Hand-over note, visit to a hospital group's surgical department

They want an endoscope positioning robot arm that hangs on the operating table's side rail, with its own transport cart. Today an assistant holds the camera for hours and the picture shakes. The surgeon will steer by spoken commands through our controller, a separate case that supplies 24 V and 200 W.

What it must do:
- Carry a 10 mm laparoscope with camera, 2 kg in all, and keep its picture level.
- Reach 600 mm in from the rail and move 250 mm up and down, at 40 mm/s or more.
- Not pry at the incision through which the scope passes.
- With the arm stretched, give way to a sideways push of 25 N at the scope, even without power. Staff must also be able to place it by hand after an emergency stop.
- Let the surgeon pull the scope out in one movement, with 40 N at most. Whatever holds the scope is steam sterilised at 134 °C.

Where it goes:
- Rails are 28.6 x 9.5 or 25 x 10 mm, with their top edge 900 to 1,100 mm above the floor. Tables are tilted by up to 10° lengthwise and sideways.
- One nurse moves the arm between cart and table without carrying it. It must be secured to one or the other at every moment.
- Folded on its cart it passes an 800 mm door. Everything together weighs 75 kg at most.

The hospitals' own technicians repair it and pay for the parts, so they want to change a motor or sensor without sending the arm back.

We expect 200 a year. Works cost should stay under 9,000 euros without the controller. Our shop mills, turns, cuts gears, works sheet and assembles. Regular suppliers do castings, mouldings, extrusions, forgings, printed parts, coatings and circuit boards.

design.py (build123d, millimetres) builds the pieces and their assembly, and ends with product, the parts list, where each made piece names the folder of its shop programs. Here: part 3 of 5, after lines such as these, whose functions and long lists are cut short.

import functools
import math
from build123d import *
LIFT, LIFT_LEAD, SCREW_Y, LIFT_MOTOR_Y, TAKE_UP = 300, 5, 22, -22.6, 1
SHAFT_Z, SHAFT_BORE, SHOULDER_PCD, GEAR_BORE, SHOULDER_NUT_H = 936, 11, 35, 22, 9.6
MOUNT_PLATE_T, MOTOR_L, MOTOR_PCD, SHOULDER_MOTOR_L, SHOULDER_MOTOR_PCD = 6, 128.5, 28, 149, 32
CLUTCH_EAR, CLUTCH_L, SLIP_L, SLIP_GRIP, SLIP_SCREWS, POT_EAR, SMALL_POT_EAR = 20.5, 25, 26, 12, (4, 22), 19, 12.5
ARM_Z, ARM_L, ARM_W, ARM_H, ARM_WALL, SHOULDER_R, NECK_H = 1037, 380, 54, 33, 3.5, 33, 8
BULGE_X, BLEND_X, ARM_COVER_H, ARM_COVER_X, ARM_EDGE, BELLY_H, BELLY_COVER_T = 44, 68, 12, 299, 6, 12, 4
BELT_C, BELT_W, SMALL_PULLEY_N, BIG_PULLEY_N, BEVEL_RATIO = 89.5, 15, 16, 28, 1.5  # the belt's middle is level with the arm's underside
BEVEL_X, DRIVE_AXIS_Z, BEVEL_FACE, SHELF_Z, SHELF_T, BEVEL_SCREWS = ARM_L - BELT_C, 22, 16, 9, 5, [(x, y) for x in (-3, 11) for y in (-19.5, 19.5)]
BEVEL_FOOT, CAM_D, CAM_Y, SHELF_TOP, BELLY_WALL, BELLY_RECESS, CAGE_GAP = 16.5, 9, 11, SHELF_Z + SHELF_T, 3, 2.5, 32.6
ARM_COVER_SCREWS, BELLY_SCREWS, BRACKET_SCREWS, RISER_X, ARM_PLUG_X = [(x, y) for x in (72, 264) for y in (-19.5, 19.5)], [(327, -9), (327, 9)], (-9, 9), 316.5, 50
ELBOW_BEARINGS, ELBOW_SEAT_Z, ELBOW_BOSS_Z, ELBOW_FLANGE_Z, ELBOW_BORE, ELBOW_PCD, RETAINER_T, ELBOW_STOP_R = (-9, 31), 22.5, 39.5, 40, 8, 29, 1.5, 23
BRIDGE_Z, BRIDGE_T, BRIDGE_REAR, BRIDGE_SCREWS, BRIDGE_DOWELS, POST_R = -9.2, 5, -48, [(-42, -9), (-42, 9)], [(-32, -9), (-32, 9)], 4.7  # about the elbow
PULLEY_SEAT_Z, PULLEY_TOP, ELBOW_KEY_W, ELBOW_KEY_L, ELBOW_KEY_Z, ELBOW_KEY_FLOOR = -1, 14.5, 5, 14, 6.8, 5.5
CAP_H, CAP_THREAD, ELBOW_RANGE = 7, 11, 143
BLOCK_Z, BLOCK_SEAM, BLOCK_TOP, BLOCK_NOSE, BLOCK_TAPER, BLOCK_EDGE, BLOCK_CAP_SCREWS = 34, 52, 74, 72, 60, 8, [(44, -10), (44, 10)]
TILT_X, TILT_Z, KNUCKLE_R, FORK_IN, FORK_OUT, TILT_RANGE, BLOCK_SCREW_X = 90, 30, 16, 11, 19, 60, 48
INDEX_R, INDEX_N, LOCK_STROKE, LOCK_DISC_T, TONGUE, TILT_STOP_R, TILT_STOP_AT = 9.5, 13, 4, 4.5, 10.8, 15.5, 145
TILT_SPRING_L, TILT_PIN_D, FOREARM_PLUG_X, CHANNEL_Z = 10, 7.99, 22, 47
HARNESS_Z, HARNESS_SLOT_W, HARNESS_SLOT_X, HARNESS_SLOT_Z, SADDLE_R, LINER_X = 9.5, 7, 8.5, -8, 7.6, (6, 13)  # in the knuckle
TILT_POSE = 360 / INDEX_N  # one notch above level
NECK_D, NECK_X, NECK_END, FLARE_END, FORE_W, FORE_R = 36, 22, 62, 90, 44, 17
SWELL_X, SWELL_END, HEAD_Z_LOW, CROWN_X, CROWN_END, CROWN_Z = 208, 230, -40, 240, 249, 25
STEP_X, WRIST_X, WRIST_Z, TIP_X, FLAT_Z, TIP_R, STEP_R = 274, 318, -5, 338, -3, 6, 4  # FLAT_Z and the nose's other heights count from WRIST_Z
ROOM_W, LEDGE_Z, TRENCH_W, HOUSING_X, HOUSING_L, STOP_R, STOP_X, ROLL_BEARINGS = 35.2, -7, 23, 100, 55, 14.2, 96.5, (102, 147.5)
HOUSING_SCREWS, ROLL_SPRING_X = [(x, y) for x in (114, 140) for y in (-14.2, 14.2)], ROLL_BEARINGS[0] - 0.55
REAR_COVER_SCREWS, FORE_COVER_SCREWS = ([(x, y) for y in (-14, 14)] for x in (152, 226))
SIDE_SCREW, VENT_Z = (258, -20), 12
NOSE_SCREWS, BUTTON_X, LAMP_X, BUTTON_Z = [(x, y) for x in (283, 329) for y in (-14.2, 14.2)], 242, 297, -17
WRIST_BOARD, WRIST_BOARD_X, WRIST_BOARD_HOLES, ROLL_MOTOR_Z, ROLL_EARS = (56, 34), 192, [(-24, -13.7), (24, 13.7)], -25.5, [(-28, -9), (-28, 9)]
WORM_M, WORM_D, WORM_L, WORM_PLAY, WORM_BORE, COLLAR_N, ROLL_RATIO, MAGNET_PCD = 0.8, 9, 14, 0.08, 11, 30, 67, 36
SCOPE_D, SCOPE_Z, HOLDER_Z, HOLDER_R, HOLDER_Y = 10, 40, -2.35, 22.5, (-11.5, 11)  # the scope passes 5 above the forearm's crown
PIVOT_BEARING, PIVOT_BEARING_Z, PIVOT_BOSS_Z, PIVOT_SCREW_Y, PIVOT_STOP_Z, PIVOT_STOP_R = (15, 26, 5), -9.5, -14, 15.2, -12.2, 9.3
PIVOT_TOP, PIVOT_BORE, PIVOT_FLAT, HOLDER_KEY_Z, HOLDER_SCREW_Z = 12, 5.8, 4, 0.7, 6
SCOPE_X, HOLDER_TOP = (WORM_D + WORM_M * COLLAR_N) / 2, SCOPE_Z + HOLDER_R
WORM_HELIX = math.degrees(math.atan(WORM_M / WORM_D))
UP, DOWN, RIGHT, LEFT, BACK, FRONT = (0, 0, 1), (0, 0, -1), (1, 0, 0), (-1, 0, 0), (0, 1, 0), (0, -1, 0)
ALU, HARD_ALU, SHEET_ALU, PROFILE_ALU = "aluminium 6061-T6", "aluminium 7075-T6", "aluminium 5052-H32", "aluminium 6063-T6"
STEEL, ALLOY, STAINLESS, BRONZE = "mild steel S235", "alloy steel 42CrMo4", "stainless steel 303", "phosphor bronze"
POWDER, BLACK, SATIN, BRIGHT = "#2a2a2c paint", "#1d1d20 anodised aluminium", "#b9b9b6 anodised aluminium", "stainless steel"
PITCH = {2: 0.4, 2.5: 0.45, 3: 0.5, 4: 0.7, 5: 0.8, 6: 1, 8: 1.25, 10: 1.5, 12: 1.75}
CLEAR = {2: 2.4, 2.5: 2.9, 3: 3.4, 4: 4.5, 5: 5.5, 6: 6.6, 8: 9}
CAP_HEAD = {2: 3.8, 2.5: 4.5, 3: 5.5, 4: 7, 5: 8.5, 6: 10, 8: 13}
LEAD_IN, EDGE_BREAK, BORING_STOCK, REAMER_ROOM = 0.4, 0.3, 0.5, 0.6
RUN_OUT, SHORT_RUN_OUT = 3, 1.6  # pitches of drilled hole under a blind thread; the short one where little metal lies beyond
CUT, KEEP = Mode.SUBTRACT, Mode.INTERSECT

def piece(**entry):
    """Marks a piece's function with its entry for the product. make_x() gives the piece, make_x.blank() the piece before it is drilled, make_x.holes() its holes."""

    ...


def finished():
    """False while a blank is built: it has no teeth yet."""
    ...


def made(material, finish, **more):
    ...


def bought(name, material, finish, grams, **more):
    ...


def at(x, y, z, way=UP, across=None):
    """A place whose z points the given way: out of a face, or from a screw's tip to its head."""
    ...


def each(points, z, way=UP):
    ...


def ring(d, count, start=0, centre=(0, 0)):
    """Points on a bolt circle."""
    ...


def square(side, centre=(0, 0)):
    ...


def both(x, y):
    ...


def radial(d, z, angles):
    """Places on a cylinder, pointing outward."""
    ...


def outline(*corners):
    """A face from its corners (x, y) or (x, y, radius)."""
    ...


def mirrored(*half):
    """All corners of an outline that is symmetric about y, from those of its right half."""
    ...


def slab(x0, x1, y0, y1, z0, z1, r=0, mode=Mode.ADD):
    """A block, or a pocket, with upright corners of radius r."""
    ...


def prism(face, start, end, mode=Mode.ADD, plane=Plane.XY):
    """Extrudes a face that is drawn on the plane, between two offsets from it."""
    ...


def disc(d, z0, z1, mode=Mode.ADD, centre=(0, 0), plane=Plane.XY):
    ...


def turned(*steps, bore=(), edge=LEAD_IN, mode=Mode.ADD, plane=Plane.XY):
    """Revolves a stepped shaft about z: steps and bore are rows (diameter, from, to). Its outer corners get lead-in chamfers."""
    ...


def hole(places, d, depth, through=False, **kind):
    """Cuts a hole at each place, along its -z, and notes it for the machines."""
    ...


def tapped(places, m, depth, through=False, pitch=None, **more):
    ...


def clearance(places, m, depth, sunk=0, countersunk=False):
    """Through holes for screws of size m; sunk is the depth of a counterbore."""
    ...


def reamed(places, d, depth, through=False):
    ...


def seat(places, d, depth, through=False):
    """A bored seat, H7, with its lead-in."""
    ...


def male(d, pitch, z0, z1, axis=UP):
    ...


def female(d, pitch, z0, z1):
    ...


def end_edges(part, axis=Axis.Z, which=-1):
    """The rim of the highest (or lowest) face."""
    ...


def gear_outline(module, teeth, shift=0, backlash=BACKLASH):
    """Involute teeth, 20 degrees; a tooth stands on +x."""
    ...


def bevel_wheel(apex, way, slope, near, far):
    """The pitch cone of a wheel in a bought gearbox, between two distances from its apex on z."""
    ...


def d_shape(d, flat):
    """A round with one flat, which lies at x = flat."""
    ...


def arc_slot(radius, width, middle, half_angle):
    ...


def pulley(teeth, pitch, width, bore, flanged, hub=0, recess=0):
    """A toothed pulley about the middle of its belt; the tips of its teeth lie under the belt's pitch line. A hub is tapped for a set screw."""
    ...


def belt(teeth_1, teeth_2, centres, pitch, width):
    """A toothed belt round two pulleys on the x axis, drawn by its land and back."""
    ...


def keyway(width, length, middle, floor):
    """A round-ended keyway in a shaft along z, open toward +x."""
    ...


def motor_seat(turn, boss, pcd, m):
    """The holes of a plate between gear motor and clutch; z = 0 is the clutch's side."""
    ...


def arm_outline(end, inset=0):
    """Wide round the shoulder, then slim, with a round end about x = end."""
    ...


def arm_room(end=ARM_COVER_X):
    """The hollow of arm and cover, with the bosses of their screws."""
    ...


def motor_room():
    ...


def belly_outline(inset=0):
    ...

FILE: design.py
@made(ALU, BLACK)
def make_arm_cover():
    with BuildPart() as cover:
        prism(arm_outline(ARM_COVER_X), 0, ARM_COVER_H)
        fillet(end_edges(cover), ARM_EDGE)
        prism(arm_room(), 0, ARM_COVER_H - 5, CUT)
        prism(motor_room(), 0, ARM_COVER_H - 3, CUT)
        disc(38, ARM_COVER_H - CAP_THREAD, ARM_COVER_H)
        tapped(each(ARM_COVER_SCREWS, 0, DOWN), 3, 6.5)
        tapped([at(0, 0, ARM_COVER_H)], 30, CAP_THREAD, True, 1)
        tapped([at(ARM_COVER_X + 2, 0, ARM_COVER_H)], 12, 5, True, 0.75)
    return cover.part


@made(ALU, BLACK, threads=[male(30, 1, -1.6, -CAP_THREAD)])
def make_shoulder_cap():
    """It closes the opening through which the harness is drawn."""
    with BuildPart() as cap:
        turned((30, -CAP_THREAD, -1.6), (28.6, -1.6, 0), (46, 0, CAP_H), bore=[(24, -CAP_THREAD, CAP_H - 3)], edge=0.5)
    return cap.part


@made(ALU, BLACK)
def make_belly_cover():
    with BuildPart() as cover:
        prism(belly_outline(), -BELLY_COVER_T, 0)
        fillet(end_edges(cover, which=0), 3)
        prism(belly_outline(BELLY_WALL), -BELLY_RECESS, 0, CUT)
        clearance(each(BELLY_SCREWS, -BELLY_COVER_T, DOWN), 3, BELLY_COVER_T, countersunk=True)
    return cover.part


@made(ALU, "aluminium")
def make_elbow_motor_plate():
    low = 3 - DRIVE_AXIS_Z
    with BuildPart() as plate:
        prism(outline((-22, low), (22, low), (22, 19, 3), (-8, 19, 6), (-22, 4, 6)), -MOUNT_PLATE_T, 0)  # the harness passes the cut corner
        motor_seat(45, 22, MOTOR_PCD, 3)
        tapped([at(x, low, -MOUNT_PLATE_T / 2, FRONT) for x in BRACKET_SCREWS], 3, 6)
    return plate.part


BEVEL = "bevel gearbox 1.5 to 1, 28 mm, 5 N m, flanged, with a journal on its output"
BEVEL_AXIS = Plane((0, 0, DRIVE_AXIS_Z - SHELF_Z), x_dir=BACK, z_dir=LEFT)


@bought(BEVEL, "aluminium", "aluminium", 60)
def make_bevel_box():
    with BuildPart() as box:
        slab(-9, BEVEL_FOOT, -22.5, 22.5, SHELF_T, SHELF_T + 3, 4)
        slab(-BEVEL_FACE + 0.1, 14, -14, 14, 0, 24, 4)
        turned((8.06, 0, 4.9), (24.5, 4.9, 9), edge=0, mode=CUT)
        turned((16.5, 6, 12.1), (8.06, 12.1, BEVEL_FACE), edge=0, mode=CUT, plane=BEVEL_AXIS)
        clearance(each(BEVEL_SCREWS, SHELF_T + 3), 3, 3)
    return box.part


@made(ALU, "aluminium")
def make_pulley_cage():
    """It hangs under the shelf on the bevel box's screws and slides with the box. Its bearing takes half of the belt's pull, below the pulley."""
    half, low = ARM_W / 2 - BELLY_WALL - TAKE_UP - 0.2, BRIDGE_Z - BRIDGE_T
    with BuildPart() as cage:
        prism(outline((-10, -18, 2), (-3, -half, 6), (BEVEL_FOOT, -half, 2), (BEVEL_FOOT, half, 2), (-3, half, 6), (-10, 18, 2)), low, SHELF_Z)
        slab(-11, BEVEL_FOOT + 1, -CAGE_GAP / 2, CAGE_GAP / 2, BRIDGE_Z, SHELF_Z, mode=CUT)
        seat([at(0, 0, BRIDGE_Z)], 15.03, BRIDGE_T, True)
        tapped(each(BEVEL_SCREWS, SHELF_Z), 3, 9.5)
    return cage.part


@bought("eccentric spacer 9 x 6, hexagon 8, bore 4.5, throw 1", "stainless steel 303", BRIGHT, 2)
def make_belt_eccentric():
    """Two of them push bevel box and cage along the shelf, until each span of the belt has 180 N; then the slip coupling's screw is tightened on the box's input."""
    with BuildPart() as eccentric:
        disc(CAM_D, 0, 3, centre=(0, -TAKE_UP))
        prism(Pos(0, -TAKE_UP) * outline(*ring(9.2, 6, 30)), 3, 6)
        clearance([at(0, 0, 6)], 4, 6)
    return eccentric.part


@bought(BEVEL, "steel C45", "bright steel", 13)
def make_bevel_input():
    with BuildPart() as shaft:
        bevel_wheel(0, 1, 1 / BEVEL_RATIO, 7.5, 12)
        disc(8, 12, BEVEL_FACE + 1)
        prism(d_shape(8, 3), BEVEL_FACE + 1, BEVEL_FACE + 2 * TAKE_UP + SLIP_GRIP)
    return shaft.part


@bought(BEVEL, "steel C45", "bright steel", 15)
def make_bevel_output():
    with BuildPart() as shaft:
        bevel_wheel(DRIVE_AXIS_Z - SHELF_Z, -1, BEVEL_RATIO, 5, 8)
        disc(8, -0.25, 5)
        prism(d_shape(8, 3), BRIDGE_Z - SHELF_Z, -0.25)
        turned((5.98, BRIDGE_Z - BRIDGE_T - SHELF_Z, BRIDGE_Z - SHELF_Z), edge=0.3)
    return shaft.part


@bought("timing pulley GT3 5M, 16 teeth, 15 mm belt, bore 8 with flat", "aluminium", "aluminium", 20)
def make_bevel_pulley():
    return pulley(SMALL_PULLEY_N, 5, BELT_W + 0.7, d_shape(8.04, 3.02), True)


@bought("timing pulley GT3 5M, 28 teeth, 15 mm belt, no flanges, with hub, bore 17 with keyway 5, recessed 35", "aluminium", "aluminium", 38)
def make_elbow_pulley():
    """The lower bearing and its cup stand in its recess."""
    with BuildPart() as wheel:
        add(pulley(BIG_PULLEY_N, 5, BELT_W - 0.3, outline(*square(1)), False))
        disc(27, 0, PULLEY_TOP)
        turned((35.2, -BELT_W, PULLEY_SEAT_Z), (17.04, PULLEY_SEAT_Z, PULLEY_TOP), edge=0, mode=CUT)
        slab(0, ELBOW_KEY_FLOOR + ELBOW_KEY_W + 0.3, -ELBOW_KEY_W / 2, ELBOW_KEY_W / 2, PULLEY_SEAT_Z, PULLEY_TOP, mode=CUT)
    return wheel.part


@bought("timing belt GT3 5M, 15 wide, endless, 290 long, 58 teeth", "rubber", "black rubber", 15)
def make_elbow_belt():
    """The rated 6 N m pull it with 269 N. The coupling slips at 330 N, before the slack span is unloaded."""
    return belt(SMALL_PULLEY_N, BIG_PULLEY_N, BELT_C, 5, BELT_W)


ELBOW_SHAFT_TOP = ELBOW_FLANGE_Z + 6


@made(ALLOY, "bright steel")
def make_elbow_shaft():
    """Its bearings stand 40 apart, on both sides of the pulley: 160 N on the scope, on top of the payload, load them with 2.3 kN at most."""
    low, high = ELBOW_BEARINGS
    with BuildPart() as shaft:
        turned((17.01, low, low + 7), (16.2, low + 7, low + 8.1), (17, low + 8.1, high - 1.1), (16.2, high - 1.1, high),
               (17.01, high, high + 7), (20.5, high + 7, ELBOW_FLANGE_Z), (37.97, ELBOW_FLANGE_Z, ELBOW_SHAFT_TOP), bore=[(ELBOW_BORE, low, ELBOW_SHAFT_TOP)])
        keyway(ELBOW_KEY_W, ELBOW_KEY_L, ELBOW_KEY_Z, ELBOW_KEY_FLOOR)
        tapped(each(ring(ELBOW_PCD, 4, 45), ELBOW_SHAFT_TOP), 4, 6, True)
    return shaft.part


@made(ALU, "aluminium")
def make_elbow_bridge():
    """About the elbow. It fits the belly's bore, and its cup holds the lower bearing on a wave spring; the harness runs in the channel under it."""
    r, low, cup = ARM_W / 2 - BELLY_WALL - 0.03, BRIDGE_Z - BRIDGE_T, ELBOW_BEARINGS[0] + 7
    with BuildSketch() as plan:
        add(outline((0, -r), (0, r), (BRIDGE_REAR, r, 8), (BRIDGE_REAR, -r, 8)))
        Circle(r)
    with BuildPart() as bridge:
        prism(plan.sketch, low, BRIDGE_Z)
        disc(34.4, BRIDGE_Z, cup)
        disc(25.5, low, cup, CUT)
        slab(BRIDGE_REAR - 1, 0, -3.2, 3.2, low, low + 3.6, mode=CUT)
        seat([at(0, 0, cup)], 30.02, 7.55)
        clearance(each(BRIDGE_SCREWS, low, DOWN), 4, BRIDGE_T, countersunk=True)
        reamed(each(BRIDGE_DOWELS, BRIDGE_Z), 4.02, BRIDGE_T, True)
    return bridge.part


@made(ALU, "aluminium")
def make_elbow_spacer():
    with BuildPart() as spacer:
        length = ELBOW_BEARINGS[1] - ELBOW_SEAT_Z
        turned((29.9, 0, length), bore=[(26.5, 0, length)])
    return spacer.part


def retainer_outline():
    with BuildSketch() as sketch:
        SlotOverall(45.4, 31.4)
        Circle(13.5, mode=CUT)
    return sketch.sketch


@made("stainless steel 304", BRIGHT)
def make_bearing_retainer():
    with BuildPart() as retainer:
        prism(retainer_outline(), 0, RETAINER_T)
        clearance(each(both(POT_EAR, 0), RETAINER_T), 3, RETAINER_T)
    return retainer.part


@bought("grommet for a 9 mm hole in 5 mm plate, bore 6", "rubber", "black rubber", 0.5)
def make_grommet():
    with BuildPart() as grommet:
        turned((11, -6, -5), (9, -5, 0), (11, 0, 1), bore=[(6, -6, 1)], edge=0.3)
    return grommet.part


@bought("slit cable bush for an 11 mm hole, bore 8", "PA6", "black plastic", 1)
def make_cable_bush():
    with BuildPart() as bush:
        turned((SHAFT_BORE + 0.08, -6, 0), (18, 0, 3.5), bore=[(8.6, -6, 3.5)], edge=0.5)
        slab(0, 9, -0.2, 0.2, -6, 3.5, mode=CUT)  # it opens to go round the harness
    return bush.part


def round_plug(d, length):
    """A mated plug and socket along x, in their clip, whose foot is on z = 0."""
    with BuildPart() as plug:
        axis = ALONG_X.shift_origin((0, 0, d / 2 + 1))
        turned((d, -length / 2, -0.3), (d - 1, -0.3, 0.3), (d, 0.3, length / 2), plane=axis)
        slab(2, length / 2 - 2, -d / 2 - 1, d / 2 + 1, 0, d / 2 + 2)
    return plug.part


HARNESS_PLUG, FOREARM_PLUG = (10, 32), (5, 22)  # diameter and length


@bought("miniature circular plug and socket, 27 poles, 3 A, 10 x 32, keyed, in an adhesive clip", "nickel brass", "nickel", 9)
def make_harness_plug():
    """One at each end of the shoulder's harness; it passes the shoulder shaft's bore."""
    return round_plug(*HARNESS_PLUG)


@bought("nano circular plug and socket, 16 poles, 1 A, 5 x 22, keyed, in an adhesive clip", "nickel brass", "nickel", 2)
def make_forearm_plug():
    """It passes the bores of spindle, knuckle, elbow shaft and grommet."""
    return round_plug(*FOREARM_PLUG)


@bought("low-profile push button M12, 24 V, normally open", "PC", "black plastic", 5, threads=[male(12, 0.75, 0, -5)])
def make_arm_button():
    with BuildPart() as button:
        turned((12, -8, 0), (18, 0, 2), (15, 2, 6), edge=0.6)
    return button.part


# ================================================================ elbow block and tilt
BLOCK_LEAN = math.asin(ARM_W / 2 / math.hypot(BLOCK_TAPER, FORK_OUT)) - math.atan(FORK_OUT / BLOCK_TAPER)
BLOCK_SIDE_SCREW = Rot(0, 0, -math.degrees(BLOCK_LEAN)) * at(BLOCK_SCREW_X, ARM_W / 2, (BLOCK_Z + BLOCK_SEAM) / 2, BACK)


def block_outline(end, nose=0):
    r, half = ARM_W / 2, FORK_OUT
    side = [(r * math.sin(BLOCK_LEAN), r * math.cos(BLOCK_LEAN)), (BLOCK_TAPER, half, 40), (end, half, nose) if nose else (end, half)]
    with BuildSketch() as sketch:
        add(outline(*side, *[(c[0], -c[1], *c[2:]) for c in reversed(side)]))
        Circle(r)
    return sketch.sketch


def lock_pins(turn=0):
    """Three of the tongue's ring of holes."""
    return [ring(2 * INDEX_R, INDEX_N, turn)[k] for k in (0, 4, 9)]


TILT_STOP = ring(2 * TILT_STOP_R, 1, TILT_STOP_AT, (TILT_X, TILT_Z))[0]


@made(HARD_ALU, BLACK)
def make_elbow_block():
    with BuildSketch() as side:
        add(outline((-30, BLOCK_Z), (TILT_X - KNUCKLE_R, BLOCK_Z, 3.9), (TILT_X - KNUCKLE_R, TILT_Z), (TILT_X, TILT_Z), (TILT_X + 8, TILT_Z + 13.8), (TILT_X - 6, BLOCK_SEAM, 16), (-30, BLOCK_SEAM)))
        with Locations((TILT_X, TILT_Z)):
            Circle(KNUCKLE_R)
    with BuildPart() as block:
        prism(block_outline(TILT_X + KNUCKLE_R + 1), 0, BLOCK_SEAM)
        prism(side.sketch, -30, 30, KEEP, Plane.XZ)
        slab(BLOCK_NOSE, 120, -FORK_IN, FORK_IN, 0, BLOCK_SEAM, 3.2, CUT)
        slab(BLOCK_NOSE - 10, 90, -4.5, 4.5, 0, BLOCK_SEAM, 4.2, CUT)  # room for the harness's slack
        slab(38, 80, -4.5, 4.5, BLOCK_Z + 5, BLOCK_SEAM, 4.2, CUT)
        slab(0, 80, -4.5, 4.5, CHANNEL_Z, BLOCK_SEAM, mode=CUT)
        disc(14, BLOCK_Z, BLOCK_SEAM, CUT)
        seat([at(0, 0, BLOCK_Z, DOWN)], 38, ELBOW_SHAFT_TOP - BLOCK_Z)
        clearance(each(ring(ELBOW_PCD, 4, 45), BLOCK_SEAM), 4, BLOCK_SEAM - ELBOW_SHAFT_TOP)
        tapped(each(BLOCK_CAP_SCREWS, BLOCK_SEAM), 4, 10)
        disc(16.4, -FORK_OUT, LOCK_STROKE - FORK_OUT, CUT, (TILT_X, TILT_Z), Plane.XZ)
        reamed([at(TILT_X, FORK_OUT - LOCK_STROKE, TILT_Z, BACK)], 10, FORK_OUT - FORK_IN - LOCK_STROKE, True)
        reamed([at(TILT_X, -FORK_IN, TILT_Z, BACK)], 8.02, FORK_OUT - FORK_IN, True)
        reamed([at(TILT_X + x, -FORK_OUT, TILT_Z + z, FRONT) for x, z in lock_pins(TILT_POSE)], 3.08, FORK_OUT - FORK_IN, True)
        reamed([at(TILT_STOP[0], side * FORK_OUT, TILT_STOP[1], (0, side, 0)) for side in (-1, 1)], 4.98, FORK_OUT - FORK_IN, True)
        reamed([at(ELBOW_STOP_R, 0, BLOCK_Z, DOWN)], 4.98, 10)
        hole([BLOCK_SIDE_SCREW], 3, 7, tap=3, pitch=PITCH[3], sink=6.9)
    return block.part


@made(ALU, BLACK)
def make_elbow_cap():
    height = BLOCK_TOP - BLOCK_SEAM
    with BuildPart() as cap:
        prism(block_outline(BLOCK_NOSE, nose=9), 0, height)
        fillet(end_edges(cap), BLOCK_EDGE)  # one radius all round
        disc(44, 0, height - 4, CUT)
        slab(0, 34, -15, 15, 0, height - 4, 5, CUT)
        slab(0, BLOCK_NOSE - 5, -4.5, 4.5, 0, height - 4, 4.2, CUT)
        clearance(each(BLOCK_CAP_SCREWS, height), 4, height, sunk=5)
    return cap.part


ALONG_X = Plane((0, 0, 0), x_dir=BACK, z_dir=RIGHT)
SPINDLE_X, SPINDLE_SCREW_X, POT_FACE = 44, 53, 6

@made(HARD_ALU, BLACK)
def make_knuckle():
    """A turned neck along x, milled to a tongue about the tilt pin. The harness lies in the tongue's open slot, and rolls on and off the saddle as it tilts."""
    with BuildSketch() as tongue:
        Circle(KNUCKLE_R)
        side = [(0, KNUCKLE_R), (NECK_X - 3, KNUCKLE_R, 6.5), (NECK_X + 1, 20), (NECK_END, 20)]
        add(outline(*side, *[(c[0], -c[1], *c[2:]) for c in reversed(side)]))
    with BuildPart() as slot:
        crest, rear, r = HARNESS_Z - 3.1, -SADDLE_R - 1, 3.1
        prism(outline((-25, HARNESS_SLOT_Z), (rear, HARNESS_SLOT_Z, r + 0.1), (rear, crest, SADDLE_R), (HARNESS_SLOT_X, crest, r + 0.1), (HARNESS_SLOT_X, 25), (-25, 25)), -HARNESS_SLOT_W / 2, HARNESS_SLOT_W / 2, plane=Plane.XZ)
        fillet(slot.edges().filter_by(Axis.Y, reverse=True), r)
    with BuildPart() as knuckle:
        knuckle_blank()
        prism(tongue.sketch, -20, 20, KEEP, Plane.XZ)
        for side in (-1, 1):
            slab(-20, NECK_X, *sorted((side * TONGUE, side * 20)), -20, 20, mode=CUT)
            prism(arc_slot(TILT_STOP_R, 5.1, TILT_STOP_AT, TILT_RANGE), *sorted((side * TONGUE, side * (TONGUE - 3.2))), CUT, Plane.XZ)
        add(slot.part, mode=CUT)
        with BuildSketch() as pocket:
            Circle(10.5)
            add(outline((0, -4), (17, -4, 2.6), (17, 9, 2.6), (0, 9)))
        prism(pocket.sketch, -TONGUE, -POT_FACE, CUT, Plane.XZ)
        reamed([at(0, -TONGUE, 0, FRONT)], 10, TONGUE + POT_FACE, True)
        reamed([at(x, -TONGUE, z, FRONT) for x, z in ring(2 * INDEX_R, INDEX_N)], 3.06, 4.2)
        tapped([at(SMALL_POT_EAR, POT_FACE, 0, BACK)], 2, 4)
        hole([at(15, POT_FACE, 7, BACK)], 3, POT_FACE)
        hole([at(HARNESS_SLOT_X - 3, 0, HARNESS_Z, LEFT)], 6, 29 - HARNESS_SLOT_X, True)  # for the harness
        clearance([at(SPINDLE_SCREW_X, 0, side * NECK_D / 2, (0, 0, side)) for side in (-1, 1)], 4, NECK_D / 2 - 12.7, countersunk=True)
    return knuckle.part


def knuckle_blank():
    turned((NECK_D, -KNUCKLE_R, NECK_END), bore=[(25.5, 26, SPINDLE_X), (26, SPINDLE_X, NECK_END)], plane=ALONG_X)


@bought("slit cable liner for a 6 mm hole, bore 4, 7 long, with rounded mouths", "PA6", "black plastic", 0.1)
def make_knuckle_liner():
    length = LINER_X[1] - LINER_X[0]
    with BuildPart() as liner:
        revolve(Plane.XZ * outline((2, 0, 0.8), (2.95, 0), (2.95, length), (2, length, 0.8)), Axis.Z)
        slab(0, 4, -0.1, 0.1, 0, length, mode=CUT)  # it opens to go round the harness
    return liner.part


BUTTON_BORE = TILT_SPRING_L - LOCK_STROKE


@made(STAINLESS, BRIGHT)
def make_tilt_pin():
    """With the disc that carries the three lock pins; z = 0 is the cheek's outside. It is ground to 0.03 of play in its bushes."""
    length = 2 * FORK_OUT + BUTTON_BORE
    with BuildPart() as pin:
        turned((25, -LOCK_DISC_T, 0), (TILT_PIN_D, 0, length))
        tapped([at(0, 0, length)], 3, 7)
        reamed(each(lock_pins(), -LOCK_DISC_T, DOWN), 2.97, LOCK_DISC_T, True)
    return pin.part


@made(STAINLESS, "blackened steel")
def make_tilt_button():
    with BuildPart() as button:
        turned((16, 0, BUTTON_BORE + 3), bore=[(13.4, 0, BUTTON_BORE)])
        clearance([at(0, 0, BUTTON_BORE + 3)], 3, 3, countersunk=True)
    return button.part


@made("stainless steel 304", BRIGHT)
def make_tilt_spring():
    with BuildPart() as spring:
        turned((12.6, 0, TILT_SPRING_L), bore=[(10.6, 0, TILT_SPRING_L)], edge=0)
    return spring.part


@made(BRONZE, "bronze")
def make_tilt_bush():
    """A slip fit with a weak retaining compound, so that its bore keeps its size and a puller draws it."""
    length = FORK_OUT - LOCK_STROKE - POT_FACE - 0.4
    with BuildPart() as bush:
        turned((9.97, 0, length), bore=[(8.02, 0, length)], edge=0.3)
    return bush.part


HOUSING_END = HOUSING_X + HOUSING_L


@made(HARD_ALU, "aluminium")
def make_roll_spindle():
    """The inner rings slide on it, between the wave washer and the circlip, so that the washer preloads both bearings and rubs on nothing."""
    collar, clip, end = HOUSING_X - 0.65, ROLL_BEARINGS[1] + 5, HOUSING_END + 5.5
    with BuildPart() as spindle:
        turned((25.97, SPINDLE_X, NECK_END), (18, NECK_END, collar), (16, collar, ROLL_SPRING_X), (11.99, ROLL_SPRING_X, clip), (11.5, clip, clip + 1.1),
               (11.99, clip + 1.1, HOUSING_END - 0.1), (10, HOUSING_END - 0.1, end), bore=[(6, SPINDLE_X, end)])
        turned((24, STOP_X - 4, collar), bore=[(6, STOP_X - 4, collar)], edge=0)
        reamed([at(12, 0, STOP_X, RIGHT)], 2.98, 6.7)
        tapped(radial(25.97, SPINDLE_SCREW_X, (0, 180)), 4, 6.5, run_out=SHORT_RUN_OUT)
    return spindle.part


# ================================================================ forearm and wrist
def fore_section(x, width, low, high, r):
    return Plane.YZ.offset(x) * outline(*mirrored((width / 2, low, r), (width / 2, high, r)))


def forearm_skin(swell_x, swell_end, end, low=-FORE_W / 2, high=FORE_W / 2):
    """The flare from the neck, the square shank, and its swell to the head."""
    shank, head = (FORE_W, -FORE_W / 2, FORE_W / 2, FORE_R), (FORE_W, low, high, FORE_R)
    neck = (NECK_D + 0.4, -NECK_D / 2 - 0.2, NECK_D / 2 + 0.2, NECK_D / 2)
    rows = [(NECK_END + 0.6, neck), (FLARE_END, shank), (swell_x, shank), (swell_end, head), (end, head)]
    ease = [(k / 6, (1 - math.cos(math.pi * k / 6)) / 2) for k in range(7)]
    for (x0, first), (x1, second) in zip(rows, rows[1:]):
        if first == second:
            extrude(fore_section(x0, *first), amount=x1 - x0, dir=RIGHT)
        else:
            loft([fore_section(x0 + (x1 - x0) * t, *[a + (b - a) * e for a, b in zip(first, second)]) for t, e in ease])


def fore_room(end):
    """The hollow at the seam, with the bosses of the cover's front screws."""
    with BuildSketch() as room:
        add(outline(*[(x, y) for x in (FLARE_END + 1, end) for y in ((-ROOM_W / 2, ROOM_W / 2) if x == end else (ROOM_W / 2, -ROOM_W / 2))]))
        for x, y in FORE_COVER_SCREWS:
            with Locations((x, y * 1.3)):
                SlotCenterToCenter(abs(y) * 0.6, 8, 90, mode=CUT)
    return Face(room.face().outer_wire().offset_2d(-3.2, Kind.INTERSECTION).offset_2d(3.2))


def pivot_boss(room=0):
    """About the wrist's pivot: round the bearing, with an ear to each side for the retainer's screws."""
    r, ear = PIVOT_BEARING[1] / 2 + 2, 3
    slope = math.asin((r - ear) / (ROOM_W / 2 - 0.4 - ear))
    r, ear = r + room, ear + room
    x, y = r * math.cos(slope), r * math.sin(slope)
    with BuildSketch() as sketch:
        add(outline((x, -y), (x, y), (0, r * r / y, ear), (-x, y), (-x, -y), (0, -r * r / y, ear)))
        Circle(r)
    return sketch.sketch


@made(ALU, BLACK)
def make_forearm():
    half, flat, ledge, bed = TRENCH_W / 2, WRIST_Z + FLAT_Z, WRIST_Z + LEDGE_Z, WRIST_Z + ROLL_MOTOR_Z - 0.5
    with BuildPart() as forearm:
        forearm_skin(SWELL_X, SWELL_END, TIP_X, low=HEAD_Z_LOW)
        fillet(end_edges(forearm, Axis.X), TIP_R)
        prism(outline((0, 0), (STEP_X, 0), (STEP_X, flat, STEP_R), (TIP_X + 1, flat), (TIP_X + 1, 30), (0, 30)), -30, 30, CUT, Plane.XZ)
        prism(fore_room(TIP_X - 4), LEDGE_Z, 0, CUT)
        slab(STEP_X - 6, TIP_X - 4, -ROOM_W / 2, ROOM_W / 2, ledge, 0, 3.2, CUT)
        slab(NECK_END - 5, FLARE_END + 8, -10, 10, -10, 0, mode=CUT)
        slab(FLARE_END + 1, HOUSING_X, -16.5, 16.5, -13, 0, 3.2, CUT)
        slab(FLARE_END + 1, TIP_X - 8, -half + 1.5, half - 1.5, -18.3, 0, 4.2, CUT)
        slab(HOUSING_X - 5, HOUSING_END + 10, -half, half, -13.3, 0, 4.2, CUT)
        slab(SWELL_END + 1, TIP_X - 7, -half, half, bed, 0, 4.2, CUT)
        slab(SWELL_END + 10, TIP_X - 9, -6.8, 6.8, bed - 6.3, 0, 4.2, CUT)
        prism(Pos(WRIST_X, 0) * pivot_boss(0.3), WRIST_Z + PIVOT_BOSS_Z - 2.5, 0, CUT)
        disc(21, FORE_W / 2 - 2.5, FORE_W, CUT, (BUTTON_X, BUTTON_Z), Plane.XZ)
        tapped(each(FORE_COVER_SCREWS, 0) + each(HOUSING_SCREWS, LEDGE_Z), 3, 6)
        tapped(each(NOSE_SCREWS, ledge) + [at(WRIST_BOARD_X + x, y, LEDGE_Z) for x, y in WRIST_BOARD_HOLES], 2.5, 5.5)
        tapped([at(WRIST_X + x, y, bed) for x, y in ROLL_EARS], 2, 3.6)
        tapped([at(BUTTON_X, 2.5 - FORE_W / 2, BUTTON_Z, FRONT)], 12, FORE_W / 2 - 2.5 - half + 0.5, True, 0.75)
        reamed([at(LAMP_X, -FORE_W / 2, BUTTON_Z, FRONT)], 6, FORE_W / 2 - half, True)
        hole([at(SIDE_SCREW[0], FORE_W / 2, SIDE_SCREW[1], BACK)], 3, FORE_W / 2 - half, True, tap=3, pitch=PITCH[3], sink=6.9)
    return forearm.part


@made(ALU, BLACK)
def make_forearm_cover():
    with BuildPart() as cover:
        forearm_skin(CROWN_X, CROWN_END, STEP_X, high=CROWN_Z)
        fillet(end_edges(cover, Axis.X), 4)
        slab(0, TIP_X, -30, 30, -50, 0, mode=CUT)
        prism(fore_room(STEP_X - 6), 0, 13.3, CUT)
        slab(NECK_END - 5, FLARE_END + 8, -10, 10, 0, 10, mode=CUT)
        slab(FLARE_END + 1, STEP_X - 7, -10, 10, 0, 18.3, 4.2, CUT)
        clearance(each(REAR_COVER_SCREWS + FORE_COVER_SCREWS, FORE_W / 2), 3, FORE_W / 2, sunk=7)
        hole([at(STEP_X, 0, VENT_Z, RIGHT)], 2.5, 7.5, True)
    return cover.part


@made(ALU, "aluminium")
def make_roll_housing():
    """Its bearings stand far enough apart to bear the lift's slip load at the scope. It also takes the cover's rear screws."""
    half, keel = ROOM_W / 2 - 0.1, TRENCH_W / 2 - 0.1
    with BuildPart() as housing:
        prism(outline(*mirrored((keel, -13), (keel, LEDGE_Z), (half, LEDGE_Z), (half, 13))), 0, HOUSING_L, plane=Plane.YZ)
        seat([at(HOUSING_L, 0, 0, RIGHT)], 21.02, HOUSING_L - 2)
        hole([at(2, 0, 0, RIGHT)], 17, 2, True)
        tapped([at(HOUSING_L, SMALL_POT_EAR, 0, RIGHT)], 2, 4)
        tapped([at(x - HOUSING_X, y, 13) for x, y in REAR_COVER_SCREWS], 3, 9, counterbore=(CLEAR[3], 2))
        reamed([at(0, STOP_R, 0, LEFT)], 2.98, 9)
        clearance([at(x - HOUSING_X, y, 13) for x, y in HOUSING_SCREWS], 3, 13 - LEDGE_Z, sunk=5)
    return housing.part


@made(ALU, "aluminium")
def make_roll_spacer():
    with BuildPart() as spacer:
        length = ROLL_BEARINGS[1] - ROLL_BEARINGS[0] - 5
        turned((20.9, 0, length), bore=[(18, 0, length)])
    return spacer.part


@made("FR4", "green")
def make_wrist_board():
    with BuildPart() as board:
        slab(-WRIST_BOARD[0] / 2, WRIST_BOARD[0] / 2, -WRIST_BOARD[1] / 2, WRIST_BOARD[1] / 2, 0, 1.6)
        hole(each(WRIST_BOARD_HOLES, 1.6), 2.7, 1.6, True)
    return board.part


def pivot_ring(outer):
    """One bearing with crossed rollers takes the scope's overhang: 190 N across the pivot reach its static rating."""
    bore, outside, width = PIVOT_BEARING
    return sleeve(f"crossed roller bearing {bore} x {outside} x {width}, static 1.1 kN and 11 N m", 19.5 if outer else bore, outside if outer else 19.4, width,
                  material="bearing steel", finish="bright steel", grams=7.5 if outer else 4.5)


@made(ALU, BLACK)
def make_nose_plate():
    """About the wrist's pivot."""
    rear, half, (_, outside, width) = STEP_X - WRIST_X - 5, ROOM_W / 2 - 0.1, PIVOT_BEARING
    with BuildPart() as plate:
        slab(rear, TIP_X - WRIST_X - 4.1, -half, half, LEDGE_Z, FLAT_Z, 3.2)
        slab(rear, rear + 20, -half, half, FLAT_Z, -WRIST_Z - 0.1, 3.2)
        prism(outline((rear + 5, -WRIST_Z), (rear + 5, FLAT_Z, STEP_R), (rear + 21, FLAT_Z), (rear + 21, -WRIST_Z)), -20, 20, CUT, Plane.XZ)
        prism(pivot_boss(), PIVOT_BEARING_Z, LEDGE_Z)
        disc(20, PIVOT_BEARING_Z, FLAT_Z, CUT)
        seat([at(0, 0, PIVOT_BEARING_Z, DOWN)], outside + 0.02, width)
        tapped(each(ring(2 * PIVOT_SCREW_Y, 2, 90), PIVOT_BEARING_Z, DOWN), 2, 4.2)
        clearance([at(x - WRIST_X, y, FLAT_Z) for x, y in NOSE_SCREWS], 2.5, FLAT_Z - LEDGE_Z, sunk=2.6)
    return plate.part


@made(ALU, "aluminium")
def make_pivot_retainer():
    """It clamps the bearing's outer ring and carries the potentiometer. The shaft's stop pin swings in the open half of its bore."""
    height = PIVOT_BEARING_Z - PIVOT_BOSS_Z
    with BuildSketch() as swing:
        Circle(11)
        add(outline((-12, -12), (-1, -12), (-1, 12), (-12, 12)), mode=CUT)
        fillet(swing.vertices().filter_by(lambda v: v.X < 0), 1.55)
        Circle(PIVOT_BEARING[0] / 2 + 0.3)
    with BuildPart() as retainer:
        prism(pivot_boss(), PIVOT_BOSS_Z, PIVOT_BEARING_Z)
        disc(21, PIVOT_BEARING_Z - 1.3, PIVOT_BEARING_Z, CUT)
        prism(swing.sketch, PIVOT_BOSS_Z, PIVOT_BEARING_Z, CUT)
        tapped([at(-SMALL_POT_EAR, 0, PIVOT_BOSS_Z, DOWN)], 2, height, True)
        clearance(each(ring(2 * PIVOT_SCREW_Y, 2, 90), PIVOT_BOSS_Z, DOWN), 2, height)
    return retainer.part


PIVOT_FOOT = PIVOT_BOSS_Z - 4.8


@made(STAINLESS, BRIGHT)
def make_pivot_shaft():
    """The holder seats on its shoulder. The holder's key pin passes only along the flat, so that it goes on at one angle."""
    low, (bore, _, width), clip = PIVOT_FOOT, PIVOT_BEARING, PIVOT_BEARING_Z - 1.1
    with BuildPart() as shaft:
        turned((10, low, PIVOT_BOSS_Z + 0.3), (bore, PIVOT_BOSS_Z + 0.3, clip), (14.3, clip, PIVOT_BEARING_Z), (bore + 0.01, PIVOT_BEARING_Z, PIVOT_BEARING_Z + width),
               (19, PIVOT_BEARING_Z + width, HOLDER_Z), (9.97, HOLDER_Z, PIVOT_TOP), bore=[(8, low, low + 2), (PIVOT_BORE, low + 2, PIVOT_TOP)], edge=0.3)
        slab(-5, 5, -6, 0.02 - PIVOT_FLAT, HOLDER_KEY_Z - 2, PIVOT_TOP, mode=CUT)
        slab(-5, 5, 4.5, 6, HOLDER_SCREW_Z - 1.6, HOLDER_SCREW_Z + 1.6, mode=CUT)  # notch for the holder's thumb screw
        reamed([at(bore / 2, 0, PIVOT_STOP_Z, RIGHT)], 1.98, bore / 2 + 5 - PIVOT_STOP_R)
    return shaft.part


DRIVE_COLLAR, DRIVE_END, DRIVE_MOUTH, TANG_W, TANG_L, TANG_POINT = ROLL_MOTOR_Z + 5.3, PIVOT_TOP - 0.5, 3.8, 2, 6.5, 3


@made(STAINLESS, BRIGHT)
def make_drive_shaft():
    """It floats between the motor and the worm's tang, and takes up 0.4 of offset. Its collar keeps it in the nose when the holder is off."""
    with BuildPart() as shaft:
        turned((4.9, DRIVE_COLLAR - 6, DRIVE_COLLAR), (7, DRIVE_COLLAR, PIVOT_FOOT + 1.6), (5, PIVOT_FOOT + 1.6, DRIVE_END), edge=0.3)
        slab(1.95, 3, -3, 3, DRIVE_COLLAR - 6, DRIVE_COLLAR, mode=CUT)
        slab(-3, 3, -TANG_W / 2 - 0.05, TANG_W / 2 + 0.05, DRIVE_END - TANG_L, DRIVE_END, mode=CUT)
        revolve(Plane.XZ * outline((0, DRIVE_END - DRIVE_MOUTH / 2), (DRIVE_MOUTH / 2, DRIVE_END), (0, DRIVE_END)), Axis.Z, mode=CUT)  # lead-in for the tang
    return shaft.part


MAGNETS = ring(MAGNET_PCD, 6, 0, (SCOPE_X, SCOPE_Z))
COLLAR_TIP = WORM_M * (COLLAR_N / math.cos(math.radians(WORM_HELIX)) + 2)
REAR_BUSH, FRONT_BUSH, REAR_BUSH_Y, MAGNET_H = (14, 16, 5), (26, 28, 4), 3.5, 4.5  # bushes: bore, outside, length
COLLAR_END = REAR_BUSH_Y + REAR_BUSH[2]
WORM_Z, WORM_LEAD, WORM_ROOT, WORM_END = SCOPE_Z - WORM_L / 2, math.pi * WORM_M, WORM_D - 2.5 * WORM_M, DRIVE_END - TANG_L + 0.3
WORM_GAP = WORM_LEAD / 2 + WORM_PLAY  # at the pitch line
WORM_FACES, WORM_TOP = (WORM_Z - 1.5, WORM_Z + WORM_L + 1.5), HOLDER_TOP - 5
WORM_TIP, WORM_COLLAR, WORM_CHAMFER, WORM_END_PLAY = WORM_D + 2 * WORM_M, WORM_ROOT - 0.25, 1.5, 0.25
PLUG_Z = WORM_FACES[1] + WORM_END_PLAY + 1


@made(STAINLESS, BRIGHT)
def make_scope_holder():
    """A thumb screw frees it for the autoclave, with the worm shut inside; nothing in it is glued or greased."""
    front, back = HOLDER_Y
    outer, post = SCOPE_X + HOLDER_R, 10
    with BuildPart() as holder:
        side = outline((-post, HOLDER_Z, 2), (post, HOLDER_Z, 2), (post, 10, 8), (outer, 20, 16), (outer, HOLDER_TOP, 16), (-post, HOLDER_TOP, 2))
        prism(side, -back, -front, plane=Plane.XZ)
        disc(COLLAR_TIP + 0.8, -REAR_BUSH_Y, -front, CUT, (SCOPE_X, SCOPE_Z), Plane.XZ)
        disc(SCOPE_D + 0.6, -back, 0, CUT, (SCOPE_X, SCOPE_Z), Plane.XZ)
        seat([at(SCOPE_X, front, SCOPE_Z, FRONT)], FRONT_BUSH[1], FRONT_BUSH[2])
        seat([at(SCOPE_X, REAR_BUSH_Y, SCOPE_Z, FRONT)], REAR_BUSH[1], REAR_BUSH[2] + 1)
        reamed([at(x, front, z, FRONT) for x, z in MAGNETS], 5.98, MAGNET_H)
        reamed([at(0, 0, HOLDER_TOP)], WORM_BORE, HOLDER_TOP - WORM_FACES[0] + 1 - REAMER_ROOM)
        tapped([at(0, 0, HOLDER_TOP)], 12, 6, pitch=0.75)
        reamed([at(0, 0, HOLDER_Z, DOWN)], 10, PIVOT_TOP - HOLDER_Z + 0.2)
        reamed([at(0, 0, HOLDER_TOP)], 5.05, HOLDER_TOP - PIVOT_TOP, True)
        reamed([at(post, -PIVOT_FLAT - 1.5, HOLDER_KEY_Z, RIGHT)], 2.98, 2 * post, True)  # for the key pin, across the side of the pivot's bore
        tapped([at(0, back, HOLDER_SCREW_Z, BACK)], 3, back - 4.7, True)
    return holder.part


@made(BRONZE, "bronze")
def make_worm():
    """With the friction of all its bushes and washers, 0.3 N m on the scope under 2 kg asks 75 N mm of it. Its pointed tang turns it into line with the drive shaft's slot."""
    top, tip, collar = WORM_Z + WORM_L, WORM_TIP, WORM_COLLAR
    with BuildPart() as worm:
        turned((5, WORM_END + TANG_POINT, WORM_FACES[0]), (collar, WORM_FACES[0], WORM_Z), (tip, WORM_Z, top), (collar, top, WORM_FACES[1]), (5, WORM_FACES[1], WORM_TOP), edge=0)
        for end, inward in ((WORM_Z, WORM_CHAMFER), (top, -WORM_CHAMFER)):  # chamfered to the root, so that the thread ends blunt
            revolve(Plane.XZ * outline((collar / 2, end), (tip / 2, end), (tip / 2, end + inward)), Axis.Z, mode=CUT)
        revolve(Plane.XZ * outline((0, WORM_END), (0.8, WORM_END), (2.5, WORM_END + TANG_POINT), (0, WORM_END + TANG_POINT)), Axis.Z)
        if finished():
            flank = lambda r: WORM_GAP / 2 + (r - WORM_D / 2) * math.tan(math.radians(20))
            groove = Plane.XZ * outline(*[(r, side * flank(r)) for r, side in ((WORM_ROOT / 2, -1), (tip / 2 + 0.1, -1), (tip / 2 + 0.1, 1), (WORM_ROOT / 2, 1))])
            turn = Solid.sweep(groove.face(), Wire([Edge.make_helix(WORM_LEAD, WORM_LEAD, WORM_D / 2)]), is_frenet=True)
            for k in range(-4, 4):
                add(Pos(0, 0, SCOPE_Z + k * WORM_LEAD) * turn, mode=CUT)
        for side in (-1, 1):
            slab(-3, 3, *sorted((side * TANG_W / 2, side * 3)), WORM_END, WORM_END + TANG_L, mode=CUT)
    return worm.part


PLUG_THREAD = HOLDER_TOP - 4.8, HOLDER_TOP - 1.2


@made(STAINLESS, BRIGHT, threads=[male(12, 0.75, *PLUG_THREAD)])
def make_worm_plug():
    """Its head seats on the holder, and leaves the worm its end play between the two thrust washers."""
    top = HOLDER_TOP + 2.5
    with BuildPart() as plug:
        turned((WORM_BORE - 0.04, PLUG_Z, PLUG_THREAD[0]), (12, *PLUG_THREAD), (10.9, PLUG_THREAD[1], HOLDER_TOP), (15, HOLDER_TOP, top), edge=0.3)
        slab(-8, 8, -0.8, 0.8, top - 1.4, top, mode=CUT)
        reamed([at(0, 0, PLUG_Z, DOWN)], 5.05, WORM_TOP - PLUG_Z + 1)
    return plug.part


COLLAR_LIP, COLLAR_BORE, COLLAR_SEAT = 0.1 - HOLDER_Y[0], SCOPE_D + 0.1, 16
COLLAR_TWIST = math.degrees(math.tan(math.radians(WORM_HELIX)) * 6 / (WORM_M * COLLAR_N / 2))
TOOTH_SPOTS, SPOT_R = ring(COLLAR_TIP - 1.2, COLLAR_N, 180 / COLLAR_N - COLLAR_TWIST / 2), 1.25
SPOT_DEPTH = SPOT_R / math.tan(math.radians(30))


@made("acetal (POM)", "white plastic")
def make_collar_gear():
    """The worm wheel, of steam-proof copolymer, which runs dry on the bronze worm: the rated 0.3 N m press its flanks with 100 MPa on one tooth, and 80 on two.

    z = 0 is the middle of its teeth, whose pointed ends find their way into the worm."""
    with BuildPart() as gear:
        if finished():
            teeth = Pos(0, 0, -3) * Rot(0, 0, -COLLAR_TWIST / 2) * gear_outline(COLLAR_TIP / (COLLAR_N + 2), COLLAR_N, backlash=0)
            add(Solid.extrude_linear_with_rotation(teeth, (0, 0, -3), (0, 0, 6), COLLAR_TWIST))
        else:
            disc(COLLAR_TIP, -3, 3)
        disc(COLLAR_SEAT - 0.08, -3, 3, CUT)
        if finished():
            with Locations(*each(TOOTH_SPOTS, -3)):
                Cone(SPOT_R, 0, SPOT_DEPTH, align=(Align.CENTER, Align.CENTER, Align.MIN), mode=CUT)
    return gear.part


@made("stainless steel 430", BRIGHT)
def make_scope_collar():
    """Its nylon-tipped screw grips a 10 mm laparoscope, and the magnets draw its lip with 30 N. It goes in at any angle; the roll counts from where the surgeon has levelled the view."""
    lip, journal = COLLAR_LIP, COLLAR_LIP - FRONT_BUSH[2] - 0.6
    with BuildPart() as collar:
        turned((REAR_BUSH[0] - 0.05, -COLLAR_END, -3), (COLLAR_SEAT, -3, 3), (20, 3, journal), (FRONT_BUSH[0] - 0.05, journal, lip), (MAGNET_PCD + 6, lip, lip + 2), (22, lip + 2, lip + 11),
               bore=[(COLLAR_BORE, -COLLAR_END, lip + 11)], edge=0.3)  # the wheel's seat is knurled
        tapped([at(11, 0, lip + 6.5, RIGHT)], 5, 6.7, True)
    return collar.part


ROLL_MOTOR = f"DC motor 13 mm with right-angle gearbox {ROLL_RATIO} to 1, 24 V 3.5 W, 190 rpm, 0.12 N m, encoder"


@bought(ROLL_MOTOR, "steel", "black paint", 36)
def make_roll_motor():
    """About its output."""
    with BuildPart() as motor:
        turned((11, -66, -58), (13, -58, -6), plane=ALONG_X)
        slab(-7, 7, -6.5, 6.5, -6.5, 6.3, 2)
        slab(ROLL_EARS[0][0] - 3, ROLL_EARS[0][0] + 3, -11.2, 11.2, -0.5, 1.5, 1)
        turned((10.2, -5.05, -3.6), (7.06, -3.6, 6.5), edge=0, mode=CUT)
        turned((9.2, -54, -34), (2.06, -34, -5.05), (10.2, -5.05, 0), edge=0, mode=CUT, plane=ALONG_X)
        clearance(each(ROLL_EARS, 1.5), 2, 2)
    return motor.part


@bought(ROLL_MOTOR, "steel", "bright steel", 10)
def make_roll_rotor():
    with BuildPart() as rotor:
        turned((9, -53.9, -34.1), (2, -34.1, -5), edge=0)
        bevel_wheel(0, -1, 1, 3.7, 5)
    return rotor.part


@bought(ROLL_MOTOR, "steel", "bright steel", 2)
def make_roll_output():
    with BuildPart() as output:
        bevel_wheel(0, -1, 1, 3.7, 5)
        disc(7, -3.7, 5.3)
        prism(d_shape(5.02, 2.01), -4, 6, CUT)
    return output.part


@bought("push button M12 with guard, 24 V, normally open", "PC", "#ddd8c0 plastic", 7, threads=[male(12, 0.75, 0, -8)])
def make_wrist_button():
    with BuildPart() as button:
        revolve(Plane.XZ * outline((0, -13), (6, -13), (6, 0), (10, 0), (10, 3), (8, 3), (8, 14, 3.5), (0, 14)), Axis.Z)
        for side in (-1, 1):
            prism(outline(*mirrored((14, 2.7), (5, 7))), *sorted((side * 8.6, side * 10)), plane=Plane.YZ)  # the guard's wings
    return button.part


@bought("panel lamp 6 mm, red LED", "PC", "#c81e1e plastic", 1)
def make_wrist_lamp():
    with BuildPart() as lamp:
        revolve(Plane.XZ * outline((0, -9), (2.8, -9), (3.04, -7), (3.04, 0), (4, 0), (4, 2, 1.8), (0, 2)), Axis.Z)
    return lamp.part


# ================================================================ standard parts
def standard(name, shape, **entry):
    """A bought part that is built by shape()."""

    @piece(bought=name, **entry)
    def make():
        with BuildPart() as part:
            shape()
        return part.part

    return make


def hexagon(across, z0, z1, mode=Mode.ADD):
    prism(outline(*ring(across / math.cos(math.radians(30)), 6)), z0, z1, mode)


KEY = {2: 1.5, 2.5: 2, 3: 2.5, 4: 3, 5: 4, 6: 5, 8: 6}


def cap_screw(m, length, **entry):
    def shape():
        turned((m, -length, 0), (CAP_HEAD[m], 0, m), edge=m / 12)
        hexagon(KEY[m], 0.45 * m, m, CUT)

    return standard(f"ISO4762 M{m}x{length}", shape, **entry)


def button_screw(m, length):
    def shape():
        r = {3: 2.85, 4: 3.8, 6: 5.25, 8: 7}[m]
        revolve(Plane.XZ * outline((0, -length), (m / 2, -length), (m / 2, 0), (r, 0), (r, 0.55 * m, 0.45 * m), (0, 0.55 * m)), Axis.Z)
        hexagon(0.64 * m, 0.2 * m, m, CUT)

    return standard(f"ISO7380 M{m}x{length}", shape)


def flat_screw(m, length, **entry):
    def shape():
        revolve(Plane.XZ * outline((0, -length), (m / 2, -length), (m / 2, -0.62 * m), (1.12 * m, 0), (0, 0)), Axis.Z)
        hexagon(0.64 * m, -0.44 * m, 0, CUT)

    return standard(f"ISO10642 M{m}x{length}", shape, **entry)


def set_screw(m, length, nylon_tip=False):
    def shape():
        turned((m, -length, 0), edge=m / 10)
        hexagon(m / 2, -length * 0.4, 0, CUT)

    if nylon_tip:
        return standard(f"set screw M{m} x {length} with nylon tip", shape, material="stainless steel 304", finish=BRIGHT, grams=0.7, threads=[male(m, PITCH[m], 0, -length)])
    return standard(f"ISO4026 M{m}x{length}", shape)


def thumb_screw():
    turned((3, -8, 0), (6, 0, 5), (12, 5, 7.5), edge=0.3)
    with Locations((0, 0, 6.5)), PolarLocations(6.2, 24):
        Cylinder(0.5, 3, mode=CUT)


def dowel(d, length):
    return standard(f"ISO2338 {d}x{length}", lambda: turned((d, 0, length), edge=d / 10))


def hard_dowel(d, length):
    return standard(f"hardened dowel pin {d} m6 x {length}, steel, ISO 8734", lambda: turned((d, 0, length), edge=d / 10), material="hardened steel, 60 HRC", finish="ground steel", grams=round(d * d * length / 162, 1))


def stainless_dowel(d, length):
    return standard(f"hardened dowel pin {d} m6 x {length}, stainless, ISO 8734 C1", lambda: turned((d, 0, length), edge=d / 10), material="stainless steel 420", finish=BRIGHT, grams=round(d * d * length / 162, 1))


def washer(m):
    bore, outside, height = {4: (4.3, 9, 0.8)}[m]
    return sleeve(f"ISO7089 M{m}", bore, outside, height)


def sleeve(name, bore, outside, length, **entry):
    """A plain bush, washer or ring."""
    return standard(name, lambda: turned((outside, 0, length), bore=[(bore, 0, length)], edge=0.3), **entry)


BEARINGS = {"688": (8, 10.6, 16, 5), "696": (6, 8.9, 15, 5), "6000": (10, 15.1, 26, 8), "6005": (25, 32, 47, 12), "6801": (12, 14.9, 21, 5), "6903": (17, 21.2, 30, 7)}


def bearing_ring(number, outer):
    """The row of balls is a rib of the inner ring, in the outer ring's raceway."""
    bore, race, outside, width = BEARINGS[number]
    play = 0.05 if outer else 0
    low, high = 0.35 * width - play, 0.65 * width + play
    parting = [(race + 2 * play, 0, low), (race + 2 * play + 1.2, low, high), (race + 2 * play, high, width)]
    steps, hollow = ([(outside, 0, width)], parting) if outer else (parting, [(bore, 0, width)])
    return standard(f"BEARING {number}", lambda: turned(*steps, bore=hollow, edge=0.3))


def lock_nut(m, outside, height):
    def shape():
        turned((outside, 0, height), bore=[(m, 0, height)], edge=0.3)
        with PolarLocations(outside / 2, 4):
            Box(3, 3, 3 * height, mode=CUT)

    return standard(f"slotted lock nut M{m} x 1 with nylon insert, {outside} x {height}", shape, material="steel C45", finish="blackened steel", grams=round((outside**2 - m**2) * height / 200), threads=[female(m, 1, 0, height)])


def circlip(shaft, groove, outside, kind="shaft circlip DIN 471"):
    def shape():
        turned((outside, 0, 1), bore=[(groove, 0, 1)], edge=0)
        slab(0, outside, -1, 1, 0, 1, mode=CUT)

    return standard(f"{kind} {shaft} x 1, groove {groove} x 1.1", shape, material="spring steel", finish="blackened steel", grams=0.6, flexible=True)


def buffer(d, height, m, stud):
    return standard(f"rubber buffer {d} x {height}, M{m}", lambda: turned((m, -stud, 0), (d, 0, height)), material="rubber", finish="black rubber", grams=d * 0.5, threads=[male(m, PITCH[m], 0, -stud)])


def standoff(m, length, stud, across):
    def shape():
        hexagon(across, 0, length)
        disc(m, -stud, 0)
        disc(m, length - min(2.4 * m, length - 1), length, CUT)

    threads = [male(m, PITCH[m], 0, -stud), female(m, PITCH[m], length, length - min(2.4 * m, length - 1))]
    return standard(f"hexagon standoff M{m} x {length}, male and female", shape, material="zinc steel", finish="zinc steel", grams=across**2 * length / 160, threads=threads)


def stop_nut():
    hexagon(8, 0, 4.7)
    disc(7, 4.7, 6.2)
    disc(5, 0, 6.2, CUT)


def clinch_nut():
    turned((5.4, -0.9, 0), (7.9, 0, 2), bore=[(4, -0.9, 2)], edge=0)


def flanged_bush(name, bore, outside, length, flange, flange_t, **entry):
    return standard(name, lambda: turned((outside, flange_t - length, 0), (flange, 0, flange_t), bore=[(bore, flange_t - length, flange_t)], edge=0.3), **entry)


def parallel_key(width, length):
    return standard(f"parallel key DIN6885 A {width} x {width} x {length}, steel C45", lambda: slab(-length / 2, length / 2, -width / 2, width / 2, 0, width, width / 2 - 0.01),
                    material="steel C45", finish="bright steel", grams=round(width * width * length / 140, 1))


def wave_spring(bore, outside, newtons):
    return standard(f"wave spring washer {bore} x {outside} x 0.5, {newtons} N", lambda: turned((outside, 0, 0.5), bore=[(bore, 0, 0.5)], edge=0),
                    material="stainless spring steel", finish="bright steel", grams=round((outside**2 - bore**2) / 400, 1), flexible=True)


def wrapped_bush(bore, outside, length):
    return sleeve(f"wrapped composite bush {bore} x {outside} x {length}", bore + 0.02, outside + 0.04, length, material="steel and PTFE", finish="tin-plated steel", grams=round(bore * length / 40, 1))


def dry_bearing(kind, bore, outside, length, press=0):
    """A bush or washer of filled PEEK, which runs dry at a friction of 0.15 and bears steam."""
    return sleeve(f"PEEK {kind} {bore} x {outside} x {length}, dry running, 250 C", bore + 0.02, outside + press, length, material="PEEK", finish="#2c2a28 plastic", grams=round((outside**2 - bore**2) * length / 880, 2))


# ================================================================ assembly
fitted = {}  # by name: the piece's function, and the body and place of each copy


def fit(name, body, make, *places):
    """The copies of a piece; body is one name, or a list with a name for each copy."""
    fitted[name] = {"make": make, "places": places, "bodies": [body] * len(places) if isinstance(body, str) else body}
    return [place * make() for place in places]


def places(*names):
    return [place for name in names for place in fitted[name]["places"]]


def on(frame, spots):
    return [frame * spot for spot in spots]


def heads(name, m):
    """Where the heads of screws of size m bear on a piece that is fitted."""
    holes = [h for h in fitted[name]["make"].holes() if h["through"] and "tap" not in h and 0.15 < h["d"] - m <= CLEAR[m] - m + 0.11]
    seats = [at(*(h["at"] + h["along"] * (h["counterbore"][1] if "counterbore" in h else 0.1 * ("sink" in h))), tuple(-h["along"])) for h in holes]
    return [place * spot for place in places(name) for spot in seats]


def copies(*names):
    """The copies' names; a name that has its number stands for that copy alone."""
    return [copy for name in names for copy in ([f"{name}-{k + 1}" for k in range(len(fitted[name]["places"]))] if name in fitted else [name])]


def point(frame, x=0, y=0, z=0):
    return [round(c, 3) for c in (frame * Pos(x, y, z)).position]


def towards(frame, way=UP):
    return [round(c, 6) for c in ((frame * Pos(*way)).position - frame.position).normalized()]
